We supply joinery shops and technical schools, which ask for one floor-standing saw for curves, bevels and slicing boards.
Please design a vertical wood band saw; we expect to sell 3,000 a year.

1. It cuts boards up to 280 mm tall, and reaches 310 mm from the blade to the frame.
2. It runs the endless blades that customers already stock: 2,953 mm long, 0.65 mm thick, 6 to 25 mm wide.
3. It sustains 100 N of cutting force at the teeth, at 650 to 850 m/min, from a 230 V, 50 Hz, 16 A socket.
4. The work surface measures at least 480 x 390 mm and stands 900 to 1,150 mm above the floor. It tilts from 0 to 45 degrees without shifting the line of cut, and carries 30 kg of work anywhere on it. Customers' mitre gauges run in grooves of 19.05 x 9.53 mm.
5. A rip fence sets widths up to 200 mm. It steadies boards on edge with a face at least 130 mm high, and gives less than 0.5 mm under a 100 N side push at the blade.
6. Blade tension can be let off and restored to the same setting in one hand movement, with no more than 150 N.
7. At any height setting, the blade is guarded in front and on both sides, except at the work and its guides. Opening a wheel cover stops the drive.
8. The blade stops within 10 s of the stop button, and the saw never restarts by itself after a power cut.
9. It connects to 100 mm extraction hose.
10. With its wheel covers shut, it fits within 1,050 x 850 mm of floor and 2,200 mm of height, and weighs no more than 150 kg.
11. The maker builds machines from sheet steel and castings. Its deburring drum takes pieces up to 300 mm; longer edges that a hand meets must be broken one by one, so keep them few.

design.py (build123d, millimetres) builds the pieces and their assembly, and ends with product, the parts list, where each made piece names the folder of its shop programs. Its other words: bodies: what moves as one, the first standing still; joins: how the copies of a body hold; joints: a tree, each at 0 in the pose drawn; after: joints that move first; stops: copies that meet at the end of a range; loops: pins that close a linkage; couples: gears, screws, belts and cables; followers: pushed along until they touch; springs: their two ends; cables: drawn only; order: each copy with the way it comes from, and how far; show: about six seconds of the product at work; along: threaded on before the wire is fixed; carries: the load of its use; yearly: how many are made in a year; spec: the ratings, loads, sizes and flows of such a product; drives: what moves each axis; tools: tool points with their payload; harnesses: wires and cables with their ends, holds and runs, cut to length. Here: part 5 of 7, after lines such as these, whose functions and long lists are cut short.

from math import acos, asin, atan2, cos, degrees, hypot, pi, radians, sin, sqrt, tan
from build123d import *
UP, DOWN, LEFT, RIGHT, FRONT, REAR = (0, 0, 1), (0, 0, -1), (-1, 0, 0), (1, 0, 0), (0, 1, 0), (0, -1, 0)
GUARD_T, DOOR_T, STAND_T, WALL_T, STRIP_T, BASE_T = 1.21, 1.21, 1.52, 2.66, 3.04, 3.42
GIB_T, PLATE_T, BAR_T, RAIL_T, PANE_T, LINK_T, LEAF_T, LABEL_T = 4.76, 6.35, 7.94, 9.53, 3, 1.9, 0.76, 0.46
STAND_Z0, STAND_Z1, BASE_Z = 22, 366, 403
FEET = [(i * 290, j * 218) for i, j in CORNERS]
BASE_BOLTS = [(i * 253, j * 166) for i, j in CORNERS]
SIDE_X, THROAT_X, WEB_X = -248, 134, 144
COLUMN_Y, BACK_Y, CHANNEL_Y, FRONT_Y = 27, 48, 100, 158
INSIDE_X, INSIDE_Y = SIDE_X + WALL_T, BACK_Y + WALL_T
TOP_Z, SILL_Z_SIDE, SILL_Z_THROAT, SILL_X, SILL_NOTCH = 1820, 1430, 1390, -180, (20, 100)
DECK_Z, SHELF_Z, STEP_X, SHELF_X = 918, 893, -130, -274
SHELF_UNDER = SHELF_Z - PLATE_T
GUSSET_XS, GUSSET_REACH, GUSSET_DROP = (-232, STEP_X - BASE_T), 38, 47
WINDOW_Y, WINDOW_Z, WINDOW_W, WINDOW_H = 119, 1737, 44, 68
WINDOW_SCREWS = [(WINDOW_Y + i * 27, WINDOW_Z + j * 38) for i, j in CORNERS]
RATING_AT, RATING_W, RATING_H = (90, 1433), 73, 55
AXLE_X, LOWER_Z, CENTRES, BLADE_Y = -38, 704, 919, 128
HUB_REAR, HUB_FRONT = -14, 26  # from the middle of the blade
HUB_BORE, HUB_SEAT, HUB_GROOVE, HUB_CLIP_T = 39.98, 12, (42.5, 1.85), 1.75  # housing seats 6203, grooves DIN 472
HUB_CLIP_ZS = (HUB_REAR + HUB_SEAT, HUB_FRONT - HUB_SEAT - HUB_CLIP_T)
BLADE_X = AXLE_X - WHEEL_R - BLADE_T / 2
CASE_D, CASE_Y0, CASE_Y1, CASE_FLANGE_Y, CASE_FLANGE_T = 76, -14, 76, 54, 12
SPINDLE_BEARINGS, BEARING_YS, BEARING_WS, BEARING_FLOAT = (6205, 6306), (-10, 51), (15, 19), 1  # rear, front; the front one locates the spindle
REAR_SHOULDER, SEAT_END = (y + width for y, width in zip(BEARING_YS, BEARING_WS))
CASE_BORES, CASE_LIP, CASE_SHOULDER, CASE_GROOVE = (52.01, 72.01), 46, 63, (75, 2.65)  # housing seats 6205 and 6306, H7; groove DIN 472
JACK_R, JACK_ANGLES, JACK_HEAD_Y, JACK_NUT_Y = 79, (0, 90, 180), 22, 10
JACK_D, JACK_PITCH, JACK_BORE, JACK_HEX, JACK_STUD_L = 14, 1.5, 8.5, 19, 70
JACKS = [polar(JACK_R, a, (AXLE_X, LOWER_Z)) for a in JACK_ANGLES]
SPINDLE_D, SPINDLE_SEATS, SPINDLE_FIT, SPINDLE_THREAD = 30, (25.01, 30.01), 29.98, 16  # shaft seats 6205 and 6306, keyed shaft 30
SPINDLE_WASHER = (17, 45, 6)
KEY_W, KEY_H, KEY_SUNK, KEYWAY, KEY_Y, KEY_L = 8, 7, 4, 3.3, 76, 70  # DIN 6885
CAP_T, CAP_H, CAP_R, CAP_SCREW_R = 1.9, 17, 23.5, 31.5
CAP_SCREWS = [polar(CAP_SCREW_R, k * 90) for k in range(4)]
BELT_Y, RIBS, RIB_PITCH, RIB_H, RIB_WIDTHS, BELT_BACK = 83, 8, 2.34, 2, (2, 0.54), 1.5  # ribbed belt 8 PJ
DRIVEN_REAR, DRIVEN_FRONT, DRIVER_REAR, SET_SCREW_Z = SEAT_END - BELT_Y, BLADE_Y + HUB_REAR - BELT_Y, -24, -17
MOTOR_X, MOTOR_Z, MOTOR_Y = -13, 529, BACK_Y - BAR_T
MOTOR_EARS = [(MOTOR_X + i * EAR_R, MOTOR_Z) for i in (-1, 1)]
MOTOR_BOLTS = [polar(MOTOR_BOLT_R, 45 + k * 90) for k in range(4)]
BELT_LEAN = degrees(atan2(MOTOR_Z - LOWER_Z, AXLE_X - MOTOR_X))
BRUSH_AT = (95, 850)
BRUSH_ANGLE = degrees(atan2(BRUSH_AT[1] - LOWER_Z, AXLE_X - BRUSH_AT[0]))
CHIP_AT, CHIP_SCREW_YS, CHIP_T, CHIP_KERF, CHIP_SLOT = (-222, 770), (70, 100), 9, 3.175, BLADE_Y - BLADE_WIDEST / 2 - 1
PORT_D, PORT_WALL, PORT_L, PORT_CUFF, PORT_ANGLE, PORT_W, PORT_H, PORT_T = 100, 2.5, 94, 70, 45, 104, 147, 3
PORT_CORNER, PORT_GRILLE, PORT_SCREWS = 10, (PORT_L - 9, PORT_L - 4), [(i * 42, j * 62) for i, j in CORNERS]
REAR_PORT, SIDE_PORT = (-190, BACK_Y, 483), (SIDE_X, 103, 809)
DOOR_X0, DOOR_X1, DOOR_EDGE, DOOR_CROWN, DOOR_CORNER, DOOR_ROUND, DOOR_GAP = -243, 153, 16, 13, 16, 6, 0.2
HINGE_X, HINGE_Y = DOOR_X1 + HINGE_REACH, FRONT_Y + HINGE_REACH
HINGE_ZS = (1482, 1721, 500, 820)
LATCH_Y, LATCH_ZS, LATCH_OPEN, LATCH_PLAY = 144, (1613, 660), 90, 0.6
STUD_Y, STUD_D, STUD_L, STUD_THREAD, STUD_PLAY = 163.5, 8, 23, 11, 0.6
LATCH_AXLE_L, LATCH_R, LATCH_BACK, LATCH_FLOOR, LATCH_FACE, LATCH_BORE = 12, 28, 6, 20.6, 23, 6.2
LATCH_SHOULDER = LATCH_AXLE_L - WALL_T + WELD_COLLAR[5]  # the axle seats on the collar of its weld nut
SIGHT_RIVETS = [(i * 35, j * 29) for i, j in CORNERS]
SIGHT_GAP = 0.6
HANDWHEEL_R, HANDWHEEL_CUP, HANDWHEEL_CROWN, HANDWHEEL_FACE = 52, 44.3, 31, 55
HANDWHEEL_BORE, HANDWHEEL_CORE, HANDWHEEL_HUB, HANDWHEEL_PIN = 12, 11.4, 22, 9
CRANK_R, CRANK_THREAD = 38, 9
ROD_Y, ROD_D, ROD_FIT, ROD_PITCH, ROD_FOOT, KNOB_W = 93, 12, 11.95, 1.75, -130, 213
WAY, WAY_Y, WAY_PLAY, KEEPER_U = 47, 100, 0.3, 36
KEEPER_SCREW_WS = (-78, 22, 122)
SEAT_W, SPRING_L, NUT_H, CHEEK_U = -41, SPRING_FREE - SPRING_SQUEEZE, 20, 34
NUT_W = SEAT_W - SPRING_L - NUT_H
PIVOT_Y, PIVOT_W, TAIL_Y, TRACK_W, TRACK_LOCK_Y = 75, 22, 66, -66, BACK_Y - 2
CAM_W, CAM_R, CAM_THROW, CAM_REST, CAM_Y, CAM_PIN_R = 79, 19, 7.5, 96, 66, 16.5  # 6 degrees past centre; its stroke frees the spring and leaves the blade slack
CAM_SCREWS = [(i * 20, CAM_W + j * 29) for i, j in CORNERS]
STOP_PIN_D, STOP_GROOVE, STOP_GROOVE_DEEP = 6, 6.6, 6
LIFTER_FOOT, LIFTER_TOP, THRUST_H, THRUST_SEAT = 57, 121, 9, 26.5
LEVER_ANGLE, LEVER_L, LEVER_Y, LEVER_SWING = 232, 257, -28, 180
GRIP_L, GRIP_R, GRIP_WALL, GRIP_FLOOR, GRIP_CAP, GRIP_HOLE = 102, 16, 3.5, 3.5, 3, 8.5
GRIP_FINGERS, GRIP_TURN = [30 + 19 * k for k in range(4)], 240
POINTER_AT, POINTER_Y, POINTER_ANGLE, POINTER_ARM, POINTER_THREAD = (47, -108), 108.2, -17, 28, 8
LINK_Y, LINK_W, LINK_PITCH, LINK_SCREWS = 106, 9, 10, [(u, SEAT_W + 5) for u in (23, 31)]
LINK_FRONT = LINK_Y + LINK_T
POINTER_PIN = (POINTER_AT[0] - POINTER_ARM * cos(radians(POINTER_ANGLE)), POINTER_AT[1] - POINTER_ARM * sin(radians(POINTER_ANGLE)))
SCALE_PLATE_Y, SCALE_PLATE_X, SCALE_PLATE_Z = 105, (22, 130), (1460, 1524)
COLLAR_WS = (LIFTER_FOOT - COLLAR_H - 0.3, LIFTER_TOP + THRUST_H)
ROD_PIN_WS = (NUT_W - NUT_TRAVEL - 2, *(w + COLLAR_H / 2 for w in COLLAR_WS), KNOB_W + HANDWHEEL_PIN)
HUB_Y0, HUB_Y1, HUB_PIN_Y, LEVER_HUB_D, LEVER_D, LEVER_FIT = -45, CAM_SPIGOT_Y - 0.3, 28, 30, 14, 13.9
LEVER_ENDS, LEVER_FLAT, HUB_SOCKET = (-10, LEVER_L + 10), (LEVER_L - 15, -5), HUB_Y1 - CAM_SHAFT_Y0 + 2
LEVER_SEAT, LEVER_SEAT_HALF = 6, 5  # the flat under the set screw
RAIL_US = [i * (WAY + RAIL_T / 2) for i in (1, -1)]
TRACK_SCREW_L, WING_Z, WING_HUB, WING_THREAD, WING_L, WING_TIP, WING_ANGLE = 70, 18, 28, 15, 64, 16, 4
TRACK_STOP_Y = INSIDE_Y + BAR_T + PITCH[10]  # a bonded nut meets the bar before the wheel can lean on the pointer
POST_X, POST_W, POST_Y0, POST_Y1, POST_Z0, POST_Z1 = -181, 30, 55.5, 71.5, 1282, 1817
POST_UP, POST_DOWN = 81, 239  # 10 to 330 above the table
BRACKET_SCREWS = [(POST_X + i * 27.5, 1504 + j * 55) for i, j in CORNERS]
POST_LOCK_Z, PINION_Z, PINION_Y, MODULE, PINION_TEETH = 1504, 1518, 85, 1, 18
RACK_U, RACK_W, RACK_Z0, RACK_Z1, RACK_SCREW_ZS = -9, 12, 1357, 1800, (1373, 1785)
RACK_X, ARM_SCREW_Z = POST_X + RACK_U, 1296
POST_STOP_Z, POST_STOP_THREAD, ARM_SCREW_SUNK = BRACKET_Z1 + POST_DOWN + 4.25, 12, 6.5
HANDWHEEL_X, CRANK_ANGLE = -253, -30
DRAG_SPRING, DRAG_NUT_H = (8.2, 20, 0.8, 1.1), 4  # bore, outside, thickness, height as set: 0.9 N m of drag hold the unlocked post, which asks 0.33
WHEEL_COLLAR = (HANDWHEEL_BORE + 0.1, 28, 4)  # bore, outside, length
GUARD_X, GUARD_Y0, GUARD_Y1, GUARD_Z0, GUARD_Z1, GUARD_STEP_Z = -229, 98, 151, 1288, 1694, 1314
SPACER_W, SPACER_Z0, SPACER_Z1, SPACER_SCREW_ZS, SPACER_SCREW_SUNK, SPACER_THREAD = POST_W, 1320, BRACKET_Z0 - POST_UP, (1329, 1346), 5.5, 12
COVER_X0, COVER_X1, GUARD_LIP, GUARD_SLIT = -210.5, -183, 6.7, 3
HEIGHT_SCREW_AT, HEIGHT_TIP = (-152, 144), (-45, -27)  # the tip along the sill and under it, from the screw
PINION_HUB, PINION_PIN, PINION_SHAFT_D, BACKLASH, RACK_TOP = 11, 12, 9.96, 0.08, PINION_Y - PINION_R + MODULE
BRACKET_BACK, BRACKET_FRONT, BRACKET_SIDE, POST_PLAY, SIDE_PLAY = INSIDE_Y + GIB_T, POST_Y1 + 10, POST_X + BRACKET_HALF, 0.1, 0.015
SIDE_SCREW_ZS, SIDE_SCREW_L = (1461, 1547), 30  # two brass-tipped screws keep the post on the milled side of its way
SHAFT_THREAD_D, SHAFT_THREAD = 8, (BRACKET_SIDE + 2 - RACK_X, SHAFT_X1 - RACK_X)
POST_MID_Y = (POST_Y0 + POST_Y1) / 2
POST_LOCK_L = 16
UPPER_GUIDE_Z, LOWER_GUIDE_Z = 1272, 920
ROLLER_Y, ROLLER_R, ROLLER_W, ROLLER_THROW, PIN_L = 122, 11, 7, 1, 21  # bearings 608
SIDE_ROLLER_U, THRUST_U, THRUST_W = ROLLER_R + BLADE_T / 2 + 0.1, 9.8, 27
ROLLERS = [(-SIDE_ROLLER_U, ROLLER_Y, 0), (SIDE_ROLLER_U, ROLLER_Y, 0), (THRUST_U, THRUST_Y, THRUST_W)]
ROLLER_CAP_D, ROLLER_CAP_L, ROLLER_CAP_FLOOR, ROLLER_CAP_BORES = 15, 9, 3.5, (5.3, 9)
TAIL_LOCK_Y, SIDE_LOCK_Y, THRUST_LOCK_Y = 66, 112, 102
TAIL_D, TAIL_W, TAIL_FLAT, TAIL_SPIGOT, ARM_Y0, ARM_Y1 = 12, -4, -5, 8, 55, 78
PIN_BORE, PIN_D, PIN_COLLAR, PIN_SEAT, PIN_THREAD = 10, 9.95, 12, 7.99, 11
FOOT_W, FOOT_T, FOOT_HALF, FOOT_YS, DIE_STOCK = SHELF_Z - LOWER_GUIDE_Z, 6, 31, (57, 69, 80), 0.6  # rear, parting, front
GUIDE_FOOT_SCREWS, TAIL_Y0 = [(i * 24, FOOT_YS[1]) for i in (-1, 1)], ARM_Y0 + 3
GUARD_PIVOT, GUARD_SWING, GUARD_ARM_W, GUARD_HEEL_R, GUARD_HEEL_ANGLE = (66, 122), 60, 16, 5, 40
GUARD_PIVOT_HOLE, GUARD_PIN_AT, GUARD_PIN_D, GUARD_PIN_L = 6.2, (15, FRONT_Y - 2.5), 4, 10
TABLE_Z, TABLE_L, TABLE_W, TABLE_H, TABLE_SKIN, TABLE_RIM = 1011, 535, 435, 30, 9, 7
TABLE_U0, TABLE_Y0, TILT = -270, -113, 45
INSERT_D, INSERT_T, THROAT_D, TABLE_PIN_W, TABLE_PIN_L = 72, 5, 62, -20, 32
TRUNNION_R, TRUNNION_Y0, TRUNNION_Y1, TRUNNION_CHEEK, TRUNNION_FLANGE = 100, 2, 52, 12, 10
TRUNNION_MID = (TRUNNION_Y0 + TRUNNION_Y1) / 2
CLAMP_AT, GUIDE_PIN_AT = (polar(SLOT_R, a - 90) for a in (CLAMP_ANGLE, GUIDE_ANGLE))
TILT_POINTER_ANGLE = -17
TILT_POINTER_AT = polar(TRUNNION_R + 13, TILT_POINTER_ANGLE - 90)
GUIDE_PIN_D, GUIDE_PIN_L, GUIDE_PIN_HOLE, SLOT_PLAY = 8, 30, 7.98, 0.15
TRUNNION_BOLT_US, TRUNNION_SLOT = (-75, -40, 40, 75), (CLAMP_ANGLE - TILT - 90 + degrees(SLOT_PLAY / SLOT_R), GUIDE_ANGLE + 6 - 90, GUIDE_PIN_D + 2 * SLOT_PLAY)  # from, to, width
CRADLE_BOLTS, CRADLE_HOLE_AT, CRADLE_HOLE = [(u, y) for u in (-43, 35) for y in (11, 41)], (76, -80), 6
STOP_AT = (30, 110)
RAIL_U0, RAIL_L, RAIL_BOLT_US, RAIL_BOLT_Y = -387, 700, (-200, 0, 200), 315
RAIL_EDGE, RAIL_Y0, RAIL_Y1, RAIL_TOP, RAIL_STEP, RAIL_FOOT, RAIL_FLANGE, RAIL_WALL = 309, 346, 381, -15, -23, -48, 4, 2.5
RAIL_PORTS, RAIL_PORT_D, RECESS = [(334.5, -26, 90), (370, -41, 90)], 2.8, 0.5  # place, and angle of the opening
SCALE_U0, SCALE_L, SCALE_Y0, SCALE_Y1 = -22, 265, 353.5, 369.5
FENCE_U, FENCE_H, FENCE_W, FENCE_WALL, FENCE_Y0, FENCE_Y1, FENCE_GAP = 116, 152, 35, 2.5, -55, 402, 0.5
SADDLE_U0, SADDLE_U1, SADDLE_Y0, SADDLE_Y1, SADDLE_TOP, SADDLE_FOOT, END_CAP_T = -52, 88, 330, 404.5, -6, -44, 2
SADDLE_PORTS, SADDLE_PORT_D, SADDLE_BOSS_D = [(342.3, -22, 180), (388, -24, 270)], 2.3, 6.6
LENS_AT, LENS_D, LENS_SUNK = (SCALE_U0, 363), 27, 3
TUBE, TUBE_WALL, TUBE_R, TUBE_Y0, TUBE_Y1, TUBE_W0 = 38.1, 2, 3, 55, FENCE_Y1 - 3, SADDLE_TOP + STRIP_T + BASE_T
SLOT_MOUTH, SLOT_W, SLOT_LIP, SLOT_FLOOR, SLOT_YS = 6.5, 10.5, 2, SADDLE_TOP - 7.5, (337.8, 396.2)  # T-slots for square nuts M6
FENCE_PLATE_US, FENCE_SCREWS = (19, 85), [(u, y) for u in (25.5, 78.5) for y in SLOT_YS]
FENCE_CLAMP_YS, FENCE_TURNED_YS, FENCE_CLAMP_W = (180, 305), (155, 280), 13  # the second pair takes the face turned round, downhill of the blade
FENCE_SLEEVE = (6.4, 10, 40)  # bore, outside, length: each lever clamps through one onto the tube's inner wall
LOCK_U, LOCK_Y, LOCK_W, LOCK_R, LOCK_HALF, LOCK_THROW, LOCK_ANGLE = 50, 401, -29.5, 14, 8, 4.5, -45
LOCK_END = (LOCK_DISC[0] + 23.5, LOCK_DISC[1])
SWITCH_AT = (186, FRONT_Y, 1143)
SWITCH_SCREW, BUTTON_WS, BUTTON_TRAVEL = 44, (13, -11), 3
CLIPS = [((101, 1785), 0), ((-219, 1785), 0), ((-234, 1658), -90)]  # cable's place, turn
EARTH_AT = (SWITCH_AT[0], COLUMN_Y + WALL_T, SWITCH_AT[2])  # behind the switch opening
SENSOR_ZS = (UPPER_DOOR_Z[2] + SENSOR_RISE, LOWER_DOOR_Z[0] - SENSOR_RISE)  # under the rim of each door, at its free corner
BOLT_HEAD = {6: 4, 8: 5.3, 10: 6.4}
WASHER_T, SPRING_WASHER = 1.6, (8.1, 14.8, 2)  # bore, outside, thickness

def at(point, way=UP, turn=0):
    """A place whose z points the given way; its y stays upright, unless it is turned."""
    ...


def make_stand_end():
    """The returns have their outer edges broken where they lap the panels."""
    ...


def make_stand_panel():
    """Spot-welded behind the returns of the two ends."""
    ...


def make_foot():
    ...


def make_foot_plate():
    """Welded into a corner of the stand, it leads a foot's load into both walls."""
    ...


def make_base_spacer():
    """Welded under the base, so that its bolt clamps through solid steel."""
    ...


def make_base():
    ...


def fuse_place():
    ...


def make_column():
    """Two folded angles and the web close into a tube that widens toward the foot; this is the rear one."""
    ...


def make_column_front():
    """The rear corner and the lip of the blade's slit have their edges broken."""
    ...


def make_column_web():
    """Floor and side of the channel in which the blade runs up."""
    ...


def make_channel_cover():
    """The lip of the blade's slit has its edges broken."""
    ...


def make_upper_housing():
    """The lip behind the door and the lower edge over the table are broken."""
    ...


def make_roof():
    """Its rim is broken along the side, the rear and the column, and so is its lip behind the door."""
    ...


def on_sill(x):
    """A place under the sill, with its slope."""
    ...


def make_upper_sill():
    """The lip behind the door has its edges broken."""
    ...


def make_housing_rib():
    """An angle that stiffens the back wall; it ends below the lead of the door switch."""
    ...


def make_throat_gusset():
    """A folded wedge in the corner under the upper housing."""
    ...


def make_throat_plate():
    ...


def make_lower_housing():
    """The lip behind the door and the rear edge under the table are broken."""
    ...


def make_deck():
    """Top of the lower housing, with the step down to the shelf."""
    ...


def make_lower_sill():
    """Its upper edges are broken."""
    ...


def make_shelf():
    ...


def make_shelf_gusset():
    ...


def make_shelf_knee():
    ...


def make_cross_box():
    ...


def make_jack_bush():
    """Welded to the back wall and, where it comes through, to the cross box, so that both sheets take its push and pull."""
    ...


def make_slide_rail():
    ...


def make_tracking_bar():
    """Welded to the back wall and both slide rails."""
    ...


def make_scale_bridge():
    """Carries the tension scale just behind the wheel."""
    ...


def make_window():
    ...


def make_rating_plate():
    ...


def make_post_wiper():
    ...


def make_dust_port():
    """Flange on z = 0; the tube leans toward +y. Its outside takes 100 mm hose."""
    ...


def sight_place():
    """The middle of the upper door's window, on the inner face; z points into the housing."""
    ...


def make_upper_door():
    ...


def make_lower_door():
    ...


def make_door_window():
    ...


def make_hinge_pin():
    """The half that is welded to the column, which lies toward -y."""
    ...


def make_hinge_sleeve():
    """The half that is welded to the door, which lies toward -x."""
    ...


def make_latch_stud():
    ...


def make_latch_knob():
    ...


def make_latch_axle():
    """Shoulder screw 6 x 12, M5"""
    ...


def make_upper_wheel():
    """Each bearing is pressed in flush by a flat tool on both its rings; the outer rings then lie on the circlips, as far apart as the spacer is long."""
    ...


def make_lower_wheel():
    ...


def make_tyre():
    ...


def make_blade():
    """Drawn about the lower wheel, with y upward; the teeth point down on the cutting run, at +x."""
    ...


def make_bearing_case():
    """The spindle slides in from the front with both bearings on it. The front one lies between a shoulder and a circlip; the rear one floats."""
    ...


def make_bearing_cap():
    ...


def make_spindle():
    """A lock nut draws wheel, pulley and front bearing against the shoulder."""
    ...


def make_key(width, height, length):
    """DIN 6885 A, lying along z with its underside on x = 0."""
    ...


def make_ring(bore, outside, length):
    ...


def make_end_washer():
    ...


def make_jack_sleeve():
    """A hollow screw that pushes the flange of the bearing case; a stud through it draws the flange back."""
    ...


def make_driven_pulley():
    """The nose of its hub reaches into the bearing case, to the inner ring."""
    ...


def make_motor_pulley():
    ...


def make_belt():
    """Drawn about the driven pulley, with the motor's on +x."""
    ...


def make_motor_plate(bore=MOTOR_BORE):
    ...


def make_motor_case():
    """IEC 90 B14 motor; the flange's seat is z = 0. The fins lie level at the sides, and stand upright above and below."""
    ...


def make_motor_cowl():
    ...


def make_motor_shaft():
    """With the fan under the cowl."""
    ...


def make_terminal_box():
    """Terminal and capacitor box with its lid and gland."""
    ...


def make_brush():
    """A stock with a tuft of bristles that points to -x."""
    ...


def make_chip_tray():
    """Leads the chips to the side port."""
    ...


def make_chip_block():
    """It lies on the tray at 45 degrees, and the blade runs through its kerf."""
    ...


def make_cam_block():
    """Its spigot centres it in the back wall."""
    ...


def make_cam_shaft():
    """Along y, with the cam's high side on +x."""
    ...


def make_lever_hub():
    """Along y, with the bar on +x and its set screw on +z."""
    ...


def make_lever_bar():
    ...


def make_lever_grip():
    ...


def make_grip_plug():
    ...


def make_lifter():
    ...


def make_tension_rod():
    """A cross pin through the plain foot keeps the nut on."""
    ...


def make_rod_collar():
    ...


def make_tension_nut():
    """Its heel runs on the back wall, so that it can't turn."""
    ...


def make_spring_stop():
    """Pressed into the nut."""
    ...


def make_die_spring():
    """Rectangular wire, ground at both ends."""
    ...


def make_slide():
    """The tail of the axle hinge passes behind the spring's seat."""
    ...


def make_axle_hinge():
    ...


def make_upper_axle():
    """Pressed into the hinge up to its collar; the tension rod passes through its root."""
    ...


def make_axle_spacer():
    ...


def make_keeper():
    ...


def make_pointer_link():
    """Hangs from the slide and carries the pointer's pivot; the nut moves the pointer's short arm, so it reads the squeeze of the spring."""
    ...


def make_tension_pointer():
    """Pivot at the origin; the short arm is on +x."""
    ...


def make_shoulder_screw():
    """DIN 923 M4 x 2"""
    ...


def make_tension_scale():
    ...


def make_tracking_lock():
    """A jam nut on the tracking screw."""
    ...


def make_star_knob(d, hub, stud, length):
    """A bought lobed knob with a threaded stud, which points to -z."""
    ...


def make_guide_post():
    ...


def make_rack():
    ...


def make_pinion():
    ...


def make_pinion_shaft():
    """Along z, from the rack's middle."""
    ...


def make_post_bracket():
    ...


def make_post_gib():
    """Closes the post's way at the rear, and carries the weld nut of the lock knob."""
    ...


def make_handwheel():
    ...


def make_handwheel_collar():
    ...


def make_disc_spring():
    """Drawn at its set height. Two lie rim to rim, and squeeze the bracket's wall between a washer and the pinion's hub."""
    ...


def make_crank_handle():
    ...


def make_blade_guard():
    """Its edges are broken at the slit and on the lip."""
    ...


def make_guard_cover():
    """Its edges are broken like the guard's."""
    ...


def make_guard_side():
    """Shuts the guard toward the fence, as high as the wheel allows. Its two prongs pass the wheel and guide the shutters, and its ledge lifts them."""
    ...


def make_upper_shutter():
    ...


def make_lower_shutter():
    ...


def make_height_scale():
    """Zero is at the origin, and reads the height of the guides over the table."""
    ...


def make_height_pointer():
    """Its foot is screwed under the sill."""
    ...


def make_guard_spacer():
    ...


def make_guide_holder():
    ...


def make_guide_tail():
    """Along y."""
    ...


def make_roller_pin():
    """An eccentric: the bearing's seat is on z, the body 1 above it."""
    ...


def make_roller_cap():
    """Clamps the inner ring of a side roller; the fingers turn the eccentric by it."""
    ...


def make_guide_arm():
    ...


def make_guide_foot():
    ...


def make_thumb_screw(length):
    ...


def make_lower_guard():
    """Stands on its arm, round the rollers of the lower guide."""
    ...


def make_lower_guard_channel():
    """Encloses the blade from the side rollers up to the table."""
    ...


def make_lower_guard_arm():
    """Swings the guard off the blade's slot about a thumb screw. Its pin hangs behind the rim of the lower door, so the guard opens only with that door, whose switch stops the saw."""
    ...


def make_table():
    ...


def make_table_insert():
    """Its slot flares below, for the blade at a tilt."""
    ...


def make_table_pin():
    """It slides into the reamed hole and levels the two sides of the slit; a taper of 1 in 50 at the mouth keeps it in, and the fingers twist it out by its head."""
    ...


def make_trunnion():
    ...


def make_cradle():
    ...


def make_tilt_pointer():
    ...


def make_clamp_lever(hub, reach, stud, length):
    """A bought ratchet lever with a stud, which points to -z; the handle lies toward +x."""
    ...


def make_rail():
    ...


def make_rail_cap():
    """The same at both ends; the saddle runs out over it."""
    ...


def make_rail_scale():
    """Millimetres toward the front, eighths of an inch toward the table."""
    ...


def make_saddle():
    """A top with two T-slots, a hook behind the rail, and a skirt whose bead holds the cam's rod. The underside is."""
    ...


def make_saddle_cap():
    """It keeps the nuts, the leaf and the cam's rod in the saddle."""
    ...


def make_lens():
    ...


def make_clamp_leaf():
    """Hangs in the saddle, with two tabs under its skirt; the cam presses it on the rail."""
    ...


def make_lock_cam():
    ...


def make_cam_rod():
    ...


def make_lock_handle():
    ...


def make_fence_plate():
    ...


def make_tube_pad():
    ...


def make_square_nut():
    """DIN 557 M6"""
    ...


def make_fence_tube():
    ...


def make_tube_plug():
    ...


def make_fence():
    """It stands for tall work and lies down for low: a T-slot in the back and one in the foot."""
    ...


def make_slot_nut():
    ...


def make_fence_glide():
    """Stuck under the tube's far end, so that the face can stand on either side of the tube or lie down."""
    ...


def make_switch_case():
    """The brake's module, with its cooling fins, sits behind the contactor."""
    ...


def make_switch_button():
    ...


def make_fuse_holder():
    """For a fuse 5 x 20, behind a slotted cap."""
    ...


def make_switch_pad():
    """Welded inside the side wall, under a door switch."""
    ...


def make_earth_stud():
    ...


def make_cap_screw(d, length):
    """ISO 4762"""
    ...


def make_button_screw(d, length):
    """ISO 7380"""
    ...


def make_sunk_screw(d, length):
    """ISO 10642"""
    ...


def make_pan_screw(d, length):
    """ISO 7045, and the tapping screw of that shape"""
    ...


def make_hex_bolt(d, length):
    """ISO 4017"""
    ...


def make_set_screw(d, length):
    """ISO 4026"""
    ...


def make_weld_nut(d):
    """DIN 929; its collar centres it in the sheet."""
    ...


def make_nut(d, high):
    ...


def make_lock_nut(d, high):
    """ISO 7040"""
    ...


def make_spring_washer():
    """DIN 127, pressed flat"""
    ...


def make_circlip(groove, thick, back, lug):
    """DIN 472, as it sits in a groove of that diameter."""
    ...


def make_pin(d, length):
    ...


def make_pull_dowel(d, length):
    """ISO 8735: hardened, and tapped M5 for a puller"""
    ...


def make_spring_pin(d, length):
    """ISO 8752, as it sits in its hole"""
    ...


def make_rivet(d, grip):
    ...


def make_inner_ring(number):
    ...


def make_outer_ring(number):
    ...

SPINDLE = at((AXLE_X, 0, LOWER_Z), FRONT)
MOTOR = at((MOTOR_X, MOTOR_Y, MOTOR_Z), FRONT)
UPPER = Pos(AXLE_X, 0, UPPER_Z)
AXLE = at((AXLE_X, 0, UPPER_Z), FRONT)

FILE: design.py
SHAFT_ENDS = [at((AXLE_X, BEARING_YS[0], LOWER_Z), REAR), AXLE * Pos(0, 0, BLADE_Y + HUB_FRONT)]
ROD = UPPER * Pos(0, ROD_Y, 0) * Rot(0, 0, 90)
CAM = UPPER * Pos(0, 0, CAM_W) * Rot(0, -CAM_REST, 0)
LEVER = UPPER * Pos(0, 0, CAM_W) * Rot(0, -LEVER_ANGLE, 0)
POST = Pos(POST_X, 0, 0)
HEIGHT_POINTER = on_sill(HEIGHT_SCREW_AT[0])
HEIGHT_ZERO_Z = (HEIGHT_POINTER * Pos(HEIGHT_TIP[0], 0, HEIGHT_TIP[1])).position.Z + POST_DOWN + 10
PINION = at((RACK_X, PINION_Y, PINION_Z), RIGHT)
DRAG = at((BRACKET_SIDE + WASHER_T + DRAG_SPRING[3], PINION_Y, PINION_Z), RIGHT)  # between the two springs
HANDWHEEL = at((HANDWHEEL_X, PINION_Y, PINION_Z), LEFT, CRANK_ANGLE)
GUIDES = [Pos(BLADE_X, 0, z) for z in (UPPER_GUIDE_Z, LOWER_GUIDE_Z)]
SHELF = Pos(BLADE_X, 0, SHELF_Z)
GUARD_HINGE = SHELF * Pos(*GUARD_PIVOT, GIB_T)
TABLE = Pos(BLADE_X, 0, TABLE_Z)
FENCE = TABLE * Pos(FENCE_U, 0, 0)
FENCE_LOCK = FENCE * at((LOCK_U, LOCK_Y, LOCK_W), RIGHT, LOCK_ANGLE)
DOOR = Pos(0, FRONT_Y, 0)
PORTS = [at(REAR_PORT, REAR), at(SIDE_PORT, LEFT, 180)]
LATCHES = [at((SIDE_X, LATCH_Y, z), LEFT) for z in LATCH_ZS]
CHIP = Pos(CHIP_AT[0], 0, CHIP_AT[1]) * Rot(0, -45, 0)
SWITCH = at(SWITCH_AT, FRONT)
CLIP_PLACES = [at((x, BACK_Y, z), REAR, turn) for (x, z), turn in CLIPS]

if __name__ == "__main__":
    stand_end, stand_panel, foot, port, tyre = make_stand_end(), make_stand_panel(), make_foot(), make_dust_port(), make_tyre()
    washer_8, washer_10, end_washer = make_ring(8.4, 16, WASHER_T), make_ring(10.5, 20, 2), make_end_washer()
    nut_8, weld_nut_8, thin_nut_10, spring_washer = make_nut(8, 6.8), make_weld_nut(8), make_nut(10, 5), make_spring_washer()
    holder, end_screw = make_guide_holder(), make_cap_screw(8, 20)

    def each(piece, places):
        return [place * piece for place in places]

    assembly = Compound(children=[
        *each(stand_end, [Pos(0, 0, STAND_Z0) * Rot(0, 0, a) for a in (0, 180)]),  # Stand end
        *each(stand_panel, [Pos(0, 0, STAND_Z0) * Rot(0, 0, a) for a in (0, 180)]),  # Stand panel
        *each(make_foot_plate(), [Pos(x, y, STAND_Z0 + STAND_T + RAIL_T / 2) * Rot(180 * (y < 0), 180 * (x < 0), 0) for x, y in FEET]),  # Foot plate
        *each(weld_nut_8, [at((x, y, STAND_Z1 - STAND_T), DOWN) for x, y in BASE_BOLTS]),  # Stand weld nut
        *each(foot, [Pos(x, y, 0) for x, y in FEET]),  # Foot
        *each(thin_nut_10, [Pos(x, y, STAND_Z0 - 5) for x, y in FEET]),  # Foot lock nut
        *each(washer_8, [Pos(x, y, BASE_Z) for x, y in BASE_BOLTS]),  # Base washer
        *each(spring_washer, [Pos(x, y, BASE_Z + WASHER_T) for x, y in BASE_BOLTS]),  # Base spring washer
        *each(make_cap_screw(8, 50), [Pos(x, y, BASE_Z + WASHER_T + SPRING_WASHER[2]) for x, y in BASE_BOLTS]),  # Base bolt
        Pos(0, 0, BASE_Z) * make_base(),  # Base-1
        *each(make_base_spacer(), [Pos(x, y, STAND_Z1) for x, y in BASE_BOLTS]),  # Base spacer
        Location() * make_column(),  # Column-1
        Location() * make_column_front(),  # Column front-1
        Location() * make_column_web(),  # Column web-1
        Location() * make_channel_cover(),  # Channel cover-1
        Location() * make_lower_housing(),  # Lower housing-1
        Location() * make_deck(),  # Deck-1
        Location() * make_lower_sill(),  # Lower sill-1
        Location() * make_shelf(),  # Shelf-1
        *each(make_shelf_gusset(), [Pos(x, 0, 0) for x in GUSSET_XS]),  # Shelf gusset
        Location() * make_shelf_knee(),  # Shelf knee-1
        Location() * make_cross_box(),  # Cross box-1
        *each(make_jack_bush(), [at((x, BACK_Y, z), REAR) for x, z in JACKS]),  # Jack bush
        CHIP * make_chip_tray(),  # Chip tray-1
        at((*STOP_AT, DECK_Z - WALL_T), DOWN) * weld_nut_8,  # Stop weld nut-1
        Location() * make_upper_housing(),  # Upper housing-1
        Location() * make_roof(),  # Roof-1
        on_sill(SILL_X) * make_upper_sill(),  # Upper sill-1
        Location() * make_housing_rib(),  # Housing rib-1
        Location() * make_throat_gusset(),  # Throat gusset-1
        Location() * make_throat_plate(),  # Throat plate-1
        *each(make_slide_rail(), [UPPER * Pos(u, 0, 0) for u in RAIL_US]),  # Slide rail
        UPPER * make_tracking_bar(),  # Tracking bar-1
        Location() * make_scale_bridge(),  # Scale bridge-1
        *each(make_hinge_pin(), [Pos(HINGE_X, HINGE_Y, z) for z in HINGE_ZS]),  # Hinge pin
        *each(make_weld_nut(5), [at((INSIDE_X, LATCH_Y, z), RIGHT, 30) for z in LATCH_ZS]),  # Latch weld nut
        at((INSIDE_X, WINDOW_Y, WINDOW_Z), RIGHT) * make_window(),  # Side window-1
        *each(make_pan_screw(3, 6), [at((INSIDE_X + PANE_T, y, z), RIGHT) for y, z in WINDOW_SCREWS]),  # Window screw
        at((RATING_AT[0], BACK_Y, RATING_AT[1]), REAR) * make_rating_plate(),  # Rating plate-1
        *each(make_switch_pad(), [Pos(0, 0, z) for z in SENSOR_ZS]),  # Switch pad
        Pos(POST_X, 0, TOP_Z) * make_post_wiper(),  # Post wiper-1
        *each(port, PORTS),  # Dust port
        *each(make_button_screw(4, 6), [place * Pos(a, b, PORT_T) for place in PORTS for a, b in PORT_SCREWS]),  # Port screw

        DOOR * make_upper_door(),  # Upper door-1
        DOOR * make_lower_door(),  # Lower door-1
        *each(make_hinge_sleeve(), [Pos(HINGE_X, HINGE_Y, z) for z in HINGE_ZS]),  # Hinge sleeve
        DOOR * sight_place() * Pos(0, 0, SIGHT_GAP) * make_door_window(),  # Door window-1
        *each(make_rivet(3, 4.5), [DOOR * sight_place() * Pos(a, b, SIGHT_GAP + PANE_T) for a, b in SIGHT_RIVETS]),  # Window rivet
        *each(make_latch_stud(), [at((DOOR_X0, STUD_Y, z), LEFT) for z in LATCH_ZS]),  # Latch stud
        *each(make_cap_screw(5, 10), [at((DOOR_X0 + DOOR_T, STUD_Y, z), RIGHT) for z in LATCH_ZS]),  # Latch screw
        *each(make_ring(6.4, 12, LATCH_PLAY), LATCHES),  # Latch wave washer
        *each(make_latch_knob(), LATCHES),  # Latch knob
        *each(make_latch_axle(), [place * Pos(0, 0, LATCH_SHOULDER - LATCH_AXLE_L) for place in LATCHES]),  # Latch axle

        SPINDLE * make_bearing_case(),  # Bearing case-1
        SPINDLE * Pos(0, 0, BEARING_YS[0]) * make_inner_ring(SPINDLE_BEARINGS[0]),  # Rear bearing inner-1
        SPINDLE * Pos(0, 0, BEARING_YS[0]) * make_outer_ring(SPINDLE_BEARINGS[0]),  # Rear bearing outer-1
        SPINDLE * Pos(0, 0, BEARING_YS[1]) * make_inner_ring(SPINDLE_BEARINGS[1]),  # Front bearing inner-1
        SPINDLE * Pos(0, 0, BEARING_YS[1]) * make_outer_ring(SPINDLE_BEARINGS[1]),  # Front bearing outer-1
        SPINDLE * Pos(0, 0, SEAT_END + 0.1) * make_circlip(CASE_GROOVE[0], 2.5, 6.4, 7.8),  # Case circlip-1
        SPINDLE * make_spindle(),  # Spindle-1

        at((AXLE_X, CASE_Y0, LOWER_Z), REAR) * make_bearing_cap(),  # Bearing cap-1
        *each(make_button_screw(4, 10), [at((AXLE_X, CASE_Y0 - CAP_T, LOWER_Z), REAR) * Pos(*p) for p in CAP_SCREWS]),  # Bearing cap screw
        *each(make_jack_sleeve(), [at((x, JACK_HEAD_Y, z), REAR) for x, z in JACKS]),  # Jack sleeve
        *each(make_set_screw(8, JACK_STUD_L), [at((x, JACK_NUT_Y - 11, z), REAR) for x, z in JACKS]),  # Jack stud
        *each(nut_8, [at((x, JACK_NUT_Y, z), REAR) for x, z in JACKS]),  # Jack nut
        SPINDLE * Pos(SPINDLE_D / 2 - KEY_SUNK, 0, KEY_Y) * make_key(KEY_W, KEY_H, KEY_L),  # Spindle key-1
        SPINDLE * Pos(0, 0, BELT_Y) * make_driven_pulley(),  # Driven pulley-1
        SPINDLE * Pos(0, 0, BLADE_Y) * make_lower_wheel(),  # Lower wheel-1
        *each(tyre, [place * Pos(0, 0, BLADE_Y) for place in (SPINDLE, AXLE)]),  # Tyre
        SPINDLE * Pos(0, 0, BLADE_Y + HUB_FRONT) * make_ring(*SPINDLE_WASHER),  # Spindle washer-1
        SPINDLE * Pos(0, 0, BLADE_Y + HUB_FRONT + SPINDLE_WASHER[2]) * make_lock_nut(SPINDLE_THREAD, 19.6),  # Spindle nut-1
        *each(end_washer, SHAFT_ENDS),  # End washer
        *each(end_screw, [place * Pos(0, 0, STRIP_T) for place in SHAFT_ENDS]),  # End screw
        MOTOR * make_motor_case(),  # Motor case-1
        MOTOR * make_motor_cowl(),  # Motor cowl-1
        MOTOR * make_terminal_box(),  # Motor terminal box-1
        MOTOR * make_motor_shaft(),  # Motor shaft-1
        MOTOR * make_motor_plate(),  # Motor plate-1
        *each(make_sunk_screw(8, 20), [MOTOR * Pos(x, y, BAR_T) for x, y in MOTOR_BOLTS]),  # Motor screw
        *each(washer_8, [at((x, INSIDE_Y, z), FRONT) for x, z in MOTOR_EARS]),  # Motor washer
        *each(spring_washer, [at((x, INSIDE_Y + WASHER_T, z), FRONT) for x, z in MOTOR_EARS]),  # Motor spring washer
        *each(make_hex_bolt(8, 16), [at((x, INSIDE_Y + WASHER_T + SPRING_WASHER[2], z), FRONT) for x, z in MOTOR_EARS]),  # Motor bolt
        MOTOR * Pos(8, 0, 7) * make_key(KEY_W, KEY_H, 40),  # Motor key-1
        MOTOR * Pos(0, 0, BELT_Y - MOTOR_Y) * make_motor_pulley(),  # Motor pulley-1
        MOTOR * at((21, 0, BELT_Y - MOTOR_Y + SET_SCREW_Z), RIGHT) * make_set_screw(6, 6),  # Pulley set screw-1
        SPINDLE * Pos(0, 0, BELT_Y) * Rot(0, 0, BELT_LEAN) * make_belt(),  # Belt-1
        SPINDLE * Pos(0, 0, BLADE_Y) * make_blade(),  # Blade-1
        at((BRUSH_AT[0], INSIDE_Y, BRUSH_AT[1]), FRONT, BRUSH_ANGLE) * make_brush(),  # Wheel brush-1
        at((BRUSH_AT[0], BACK_Y, BRUSH_AT[1]), REAR) * end_screw,  # Brush screw-1
        CHIP * make_chip_block(),  # Chip block-1
        *each(make_button_screw(5, 16), [CHIP * Pos(0, y, CHIP_T) for y in CHIP_SCREW_YS]),  # Chip block screw

        UPPER * make_cam_block(),  # Cam block-1
        *each(washer_8, [UPPER * at((u, BACK_Y, w), REAR) for u, w in CAM_SCREWS]),  # Cam block washer
        *each(make_cap_screw(8, 16), [UPPER * at((u, BACK_Y - WASHER_T, w), REAR) for u, w in CAM_SCREWS]),  # Cam block screw
        CAM * make_cam_shaft(),  # Cam shaft-1
        CAM * at((CAM_PIN_R, CAM_Y - 5, 0), FRONT) * make_spring_pin(STOP_PIN_D, 20),  # Cam stop pin-1
        LEVER * make_lever_hub(),  # Lever hub-1
        LEVER * at((-LEVER_HUB_D / 2, HUB_PIN_Y, 0), RIGHT) * make_spring_pin(6, 45),  # Lever pin-1
        LEVER * Pos(0, LEVER_Y, 0) * make_lever_bar(),  # Lever bar-1
        LEVER * Pos(0, LEVER_Y, LEVER_SEAT + 16) * make_set_screw(8, 16),  # Lever set screw-1
        LEVER * at((LEVER_L, LEVER_Y + LEVER_FLAT[1], 0), REAR, GRIP_TURN) * make_lever_grip(),  # Lever grip-1
        LEVER * at((LEVER_L, LEVER_Y + LEVER_FLAT[1] - GRIP_FLOOR, 0), REAR) * make_cap_screw(8, 16),  # Grip screw-1
        LEVER * at((LEVER_L, LEVER_Y + LEVER_FLAT[1] - GRIP_L, 0), REAR) * make_grip_plug(),  # Grip plug-1
        UPPER * make_lifter(),  # Lifter-1
        ROD * Pos(0, 0, LIFTER_TOP) * make_ring(13, 26, 2.5),  # Thrust bearing seat-1
        ROD * Pos(0, 0, LIFTER_TOP + 2.5) * make_ring(12, 26, THRUST_H - 2.5),  # Thrust bearing race-1
        *each(make_rod_collar(), [ROD * Pos(0, 0, w) for w in COLLAR_WS]),  # Rod collar
        ROD * make_tension_rod(),  # Tension rod-1
        *each(make_spring_pin(4, 26), [ROD * at((-13, 0, w), RIGHT) for w in ROD_PIN_WS]),  # Rod pin
        UPPER * make_tension_nut(),  # Tension nut-1
        ROD * Pos(0, 0, NUT_W + NUT_H) * make_die_spring(),  # Tension spring-1
        ROD * Pos(0, 0, NUT_W + NUT_H) * make_spring_stop(),  # Spring stop-1
        UPPER * make_slide(),  # Slide-1
        *each(make_keeper(), [UPPER * at((u, WAY_Y, KEEPER_SCREW_WS[1]), FRONT, 0 if u > 0 else 180) for u in RAIL_US]),  # Keeper
        *each(make_button_screw(5, 12), [UPPER * at((u, WAY_Y + STRIP_T, w), FRONT) for u in RAIL_US for w in KEEPER_SCREW_WS]),  # Keeper screw
        UPPER * make_axle_hinge(),  # Axle hinge-1
        UPPER * at((-45, PIVOT_Y, PIVOT_W), RIGHT) * make_pin(10, 90),  # Hinge pivot-1
        AXLE * make_upper_axle(),  # Upper axle-1
        *each(make_inner_ring(6203), [AXLE * Pos(0, 0, BLADE_Y + y) for y in (HUB_REAR, HUB_FRONT - HUB_SEAT)]),  # Wheel bearing inner
        *each(make_outer_ring(6203), [AXLE * Pos(0, 0, BLADE_Y + y) for y in (HUB_REAR, HUB_FRONT - HUB_SEAT)]),  # Wheel bearing outer
        AXLE * Pos(0, 0, BLADE_Y + HUB_REAR + HUB_SEAT) * make_axle_spacer(),  # Axle spacer-1
        *each(make_circlip(HUB_GROOVE[0], HUB_CLIP_T, 3.9, 5.8), [AXLE * Pos(0, 0, BLADE_Y + z) for z in HUB_CLIP_ZS]),  # Hub circlip
        AXLE * Pos(0, 0, BLADE_Y) * make_upper_wheel(),  # Upper wheel-1
        UPPER * at((0, TAIL_Y - TRACK_SCREW_L, TRACK_W), REAR) * make_star_knob(56, 14, 10, TRACK_SCREW_L),  # Tracking knob-1
        UPPER * at((0, TRACK_LOCK_Y, TRACK_W), REAR, WING_ANGLE) * make_tracking_lock(),  # Tracking lock-1
        UPPER * at((0, BACK_Y, TRACK_W), REAR) * washer_10,  # Tracking washer-1
        UPPER * at((0, TRACK_STOP_Y, TRACK_W), FRONT) * thin_nut_10,  # Tracking stop nut-1
        UPPER * make_pointer_link(),  # Pointer link-1
        *each(make_button_screw(4, 10), [UPPER * at((u, LINK_FRONT, w), FRONT) for u, w in LINK_SCREWS]),  # Link screw
        UPPER * at((POINTER_AT[0], POINTER_Y, POINTER_AT[1]), FRONT, -POINTER_ANGLE) * make_tension_pointer(),  # Tension pointer-1
        *each(make_shoulder_screw(), [UPPER * at((u, LINK_FRONT, w), FRONT) for u, w in (POINTER_AT, POINTER_PIN)]),  # Shoulder screw
        UPPER * at((POINTER_AT[0], SCALE_PLATE_Y + STAND_T, POINTER_AT[1]), FRONT) * make_tension_scale(),  # Tension scale-1

        POST * make_post_gib(),  # Post gib-1
        at((POST_X, INSIDE_Y, POST_LOCK_Z), REAR) * weld_nut_8,  # Gib weld nut-1
        POST * make_post_bracket(),  # Post bracket-1
        *each(washer_8, [at((x, BACK_Y, z), REAR) for x, z in BRACKET_SCREWS]),  # Bracket washer
        *each(make_button_screw(8, 25), [at((x, BACK_Y - WASHER_T, z), REAR) for x, z in BRACKET_SCREWS]),  # Bracket screw
        at((POST_X, POST_Y0 - POST_LOCK_L, POST_LOCK_Z), REAR) * make_star_knob(56, 24, 8, POST_LOCK_L),  # Post lock knob-1
        POST * make_guide_post(),  # Guide post-1
        Pos(RACK_X, 0, 0) * make_rack(),  # Rack-1
        *each(make_sunk_screw(4, 16), [at((RACK_X, RACK_TOP, z), FRONT) for z in RACK_SCREW_ZS]),  # Rack screw
        at((POST_X + POST_W / 2, POST_MID_Y, POST_STOP_Z), RIGHT) * make_cap_screw(5, 10),  # Post stop screw-1
        PINION * make_pinion(),  # Pinion-1
        PINION * make_pinion_shaft(),  # Pinion shaft-1
        PINION * at((-7, 0, PINION_PIN), RIGHT) * make_spring_pin(3, 14),  # Pinion pin-1
        at((BRACKET_SIDE, PINION_Y, PINION_Z), RIGHT) * washer_8,  # Drag washer-1
        *each(make_disc_spring(), [DRAG * Rot(a, 0, 0) for a in (180, 0)]),  # Drag spring
        *each(make_nut(SHAFT_THREAD_D, DRAG_NUT_H), [DRAG * Pos(0, 0, DRAG_SPRING[3] + k * DRAG_NUT_H) for k in range(2)]),  # Drag nut
        *each(make_set_screw(6, SIDE_SCREW_L), [at((POST_X + POST_W / 2 + SIDE_PLAY + SIDE_SCREW_L, POST_MID_Y, z), RIGHT) for z in SIDE_SCREW_ZS]),  # Gib screw
        *each(make_nut(6, 5.2), [at((BRACKET_SIDE, POST_MID_Y, z), RIGHT) for z in SIDE_SCREW_ZS]),  # Gib screw nut
        HANDWHEEL * Pos(0, 0, -WHEEL_COLLAR[2]) * make_handwheel_collar(),  # Handwheel collar-1
        *each(make_handwheel(), [HANDWHEEL, ROD * Pos(0, 0, KNOB_W)]),  # Handwheel
        HANDWHEEL * at((-13, 0, HANDWHEEL_PIN), RIGHT) * make_spring_pin(4, 26),  # Handwheel pin-1
        HANDWHEEL * Pos(CRANK_R, 0, HANDWHEEL_FACE) * make_crank_handle(),  # Crank handle-1
        POST * make_guard_spacer(),  # Guard spacer-1
        Location() * make_blade_guard(),  # Blade guard-1
        *each(make_cap_screw(5, 20), [at((POST_X, POST_Y0 + SPACER_SCREW_SUNK, z), REAR) for z in SPACER_SCREW_ZS]),  # Guard screw
        Location() * make_guard_cover(),  # Guard cover-1
        Location() * make_guard_side(),  # Guard side-1
        Location() * make_upper_shutter(),  # Upper shutter-1
        Location() * make_lower_shutter(),  # Lower shutter-1
        at((COVER_X1 - 12.5, GUARD_Y1, HEIGHT_ZERO_Z), FRONT) * make_height_scale(),  # Height scale-1
        HEIGHT_POINTER * make_height_pointer(),  # Height pointer-1
        HEIGHT_POINTER * at((0, HEIGHT_SCREW_AT[1], -GUARD_T), DOWN) * make_button_screw(4, 6),  # Height pointer screw-1
        GUIDES[0] * make_guide_arm(),  # Guide arm-1
        at((POST_X, POST_Y0 + ARM_SCREW_SUNK, ARM_SCREW_Z), REAR) * make_cap_screw(6, 20),  # Arm screw-1
        GUIDES[1] * make_guide_foot(),  # Guide foot-1
        *each(make_cap_screw(6, 12), [Pos(BLADE_X + u, y, SHELF_Z + FOOT_T) for u, y in GUIDE_FOOT_SCREWS]),  # Guide foot screw
        *each(holder, GUIDES),  # Guide holder
        *each(make_guide_tail(), [guide * Pos(0, 0, TAIL_W) for guide in GUIDES]),  # Guide tail
        *each(make_roller_pin(), [guide * at(p, FRONT) for guide in GUIDES for p in ROLLERS]),  # Roller pin
        *each(make_inner_ring(608), [guide * at(p, FRONT) for guide in GUIDES for p in ROLLERS]),  # Roller inner
        *each(make_outer_ring(608), [guide * at(p, FRONT) for guide in GUIDES for p in ROLLERS]),  # Roller outer
        *each(make_button_screw(5, 10), [guide * at(ROLLERS[2], FRONT) * Pos(0, 0, ROLLER_W) for guide in GUIDES]),  # Roller screw
        *each(make_roller_cap(), [guide * at(p, FRONT) * Pos(0, 0, ROLLER_W) for guide in GUIDES for p in ROLLERS[:2]]),  # Roller cap
        *each(make_cap_screw(5, 12), [guide * at(p, FRONT) * Pos(0, 0, ROLLER_W + ROLLER_CAP_FLOOR) for guide in GUIDES for p in ROLLERS[:2]]),  # Roller cap screw
        *each(make_thumb_screw(12), [guide * at(p, way) * Pos(0, 0, 12) for guide in GUIDES for p, way in (
            ((TAIL_FLAT, TAIL_LOCK_Y, TAIL_W), LEFT), ((-SIDE_ROLLER_U - PIN_D / 2, SIDE_LOCK_Y, ROLLER_THROW), LEFT), ((SIDE_ROLLER_U + PIN_D / 2, SIDE_LOCK_Y, ROLLER_THROW), RIGHT))]),  # Thumb screw
        *each(make_thumb_screw(20), [guide * at((THRUST_U + way[0] * (20 + PIN_D / 2), THRUST_LOCK_Y, THRUST_W + ROLLER_THROW), way) for guide, way in zip(GUIDES, (LEFT, RIGHT))]),  # Long thumb screw
        SHELF * make_lower_guard(),  # Lower guard-1
        SHELF * make_lower_guard_channel(),  # Lower guard channel-1
        SHELF * make_lower_guard_arm(),  # Lower guard arm-1
        SHELF * Pos(*GUARD_PIN_AT, GIB_T - GUARD_PIN_L) * make_spring_pin(GUARD_PIN_D, GUARD_PIN_L),  # Lower guard pin-1
        GUARD_HINGE * make_thumb_screw(12),  # Lower guard screw-1

        TABLE * make_cradle(),  # Cradle-1
        *each(make_button_screw(8, 20), [at((BLADE_X + u, y, SHELF_UNDER), DOWN) for u, y in CRADLE_BOLTS]),  # Cradle bolt
        TABLE * at((TILT_POINTER_AT[0], TRUNNION_Y0, TILT_POINTER_AT[1]), REAR, TILT_POINTER_ANGLE) * make_tilt_pointer(),  # Tilt pointer-1
        TABLE * at((TILT_POINTER_AT[0], TRUNNION_Y0 - GUARD_T, TILT_POINTER_AT[1]), REAR) * make_button_screw(4, 8),  # Tilt pointer screw-1
        TABLE * at((GUIDE_PIN_AT[0], TRUNNION_Y0 + 2, GUIDE_PIN_AT[1]), FRONT) * make_pull_dowel(GUIDE_PIN_D, GUIDE_PIN_L),  # Trunnion pin-1
        TABLE * at((CLAMP_AT[0], TRUNNION_Y0, CLAMP_AT[1]), REAR) * washer_8,  # Table lock washer-1
        TABLE * at((CLAMP_AT[0], TRUNNION_Y0 - WASHER_T, CLAMP_AT[1]), REAR, 172) * make_clamp_lever(20, 70, 8, 32),  # Table lock lever-1
        Pos(*STOP_AT, TABLE_Z - TABLE_H - BOLT_HEAD[8]) * make_hex_bolt(8, 70),  # Stop bolt-1
        Pos(*STOP_AT, DECK_Z) * nut_8,  # Stop nut-1
        TABLE * make_table(),  # Table-1
        TABLE * make_trunnion(),  # Trunnion-1
        *each(make_cap_screw(8, 25), [TABLE * at((u, TRUNNION_MID, -TABLE_H - TRUNNION_FLANGE), DOWN) for u in TRUNNION_BOLT_US]),  # Trunnion bolt
        TABLE * Pos(0, BLADE_Y, 0) * make_table_insert(),  # Table insert-1
        TABLE * at((TABLE_U0, BLADE_Y, TABLE_PIN_W), LEFT) * make_table_pin(),  # Table pin-1
        TABLE * make_rail(),  # Rail-1
        *each(make_hex_bolt(6, 20), [TABLE * at((u, RAIL_BOLT_Y, -TABLE_H - RAIL_FLANGE), DOWN) for u in RAIL_BOLT_US]),  # Rail bolt
        *each(make_rail_cap(), [TABLE * Pos(u, 0, 0) for u in (RAIL_U0 - END_CAP_T, RAIL_U0 + RAIL_L)]),  # Rail cap
        *each(make_pan_screw(3.5, 13), [TABLE * at((u, y, w), way) for u, way in ((RAIL_U0 - END_CAP_T, LEFT), (RAIL_U0 + RAIL_L + END_CAP_T, RIGHT)) for y, w, _ in RAIL_PORTS]),  # Rail cap screw
        TABLE * Pos(SCALE_U0, 0, RAIL_TOP - RECESS) * make_rail_scale(),  # Rail scale-1
        FENCE * make_saddle(),  # Saddle-1
        *each(make_saddle_cap(), [FENCE * Pos(u, 0, 0) for u in (SADDLE_U0 - END_CAP_T, SADDLE_U1)]),  # Saddle cap
        *each(make_pan_screw(2.9, 9.5), [FENCE * at((u, y, w), way) for u, way in ((SADDLE_U0 - END_CAP_T, LEFT), (SADDLE_U1 + END_CAP_T, RIGHT)) for y, w, _ in SADDLE_PORTS]),  # Saddle cap screw
        FENCE * Pos(*LENS_AT, SADDLE_TOP - LENS_SUNK) * make_lens(),  # Lens-1
        FENCE * make_clamp_leaf(),  # Clamp leaf-1
        FENCE * at((SADDLE_U0 + 0.2, LOCK_Y, LOCK_W), RIGHT) * make_cam_rod(),  # Cam rod-1
        FENCE_LOCK * make_lock_cam(),  # Lock cam-1
        FENCE_LOCK * at((*LOCK_END, 0), RIGHT) * make_lock_handle(),  # Lock handle-1

        FENCE * Pos(0, 0, SADDLE_TOP) * make_fence_plate(),  # Fence plate-1
        *each(make_button_screw(6, 10), [FENCE * Pos(u, y, SADDLE_TOP + STRIP_T) for u, y in FENCE_SCREWS]),  # Fence plate screw
        *each(make_square_nut(), [FENCE * at((u, y, SADDLE_TOP - SLOT_LIP), DOWN) for u, y in FENCE_SCREWS]),  # Saddle nut
        FENCE * Pos(0, 0, SADDLE_TOP + STRIP_T) * make_tube_pad(),  # Tube pad-1
        FENCE * make_fence_tube(),  # Fence tube-1
        *each(make_tube_plug(), [FENCE * at((FENCE_W + TUBE / 2, y, TUBE_W0 + TUBE / 2), way) for y, way in ((TUBE_Y1, FRONT), (TUBE_Y0, REAR))]),  # Tube plug
        FENCE * Pos(0, 0, FENCE_GAP) * make_fence(),  # Fence-1
        FENCE * Pos(0, 0, TUBE_W0) * make_fence_glide(),  # Fence glide-1
        *each(make_slot_nut(), [FENCE * at((FENCE_W - 7.5, y, FENCE_CLAMP_W), RIGHT) for y in FENCE_CLAMP_YS]),  # Slot nut
        *each(make_ring(*FENCE_SLEEVE), [FENCE * at((FENCE_W + TUBE_WALL, y, FENCE_CLAMP_W), RIGHT) for y in FENCE_CLAMP_YS]),  # Fence sleeve
        *each(make_clamp_lever(15, 45, 6, 50), [FENCE * at((FENCE_W + TUBE_WALL + FENCE_SLEEVE[2], y, FENCE_CLAMP_W), RIGHT, 60) for y in FENCE_CLAMP_YS]),  # Fence lever

        SWITCH * make_switch_case(),  # Switch case-1
        SWITCH * Pos(0, BUTTON_WS[0], 0) * make_switch_button(),  # Start button-1
        SWITCH * Pos(0, BUTTON_WS[1], 0) * make_switch_button(),  # Stop button-1
        *each(make_pan_screw(4, 10), [SWITCH * Pos(0, i * SWITCH_SCREW, 4) for i in (-1, 1)]),  # Switch screw
        fuse_place() * make_fuse_holder(),  # Fuse holder-1
        at(EARTH_AT, FRONT) * make_earth_stud(),  # Earth stud-1
        at(EARTH_AT, FRONT) * Pos(0, 0, 3) * make_ring(5.3, 10, 0.6),  # Earth washer-1
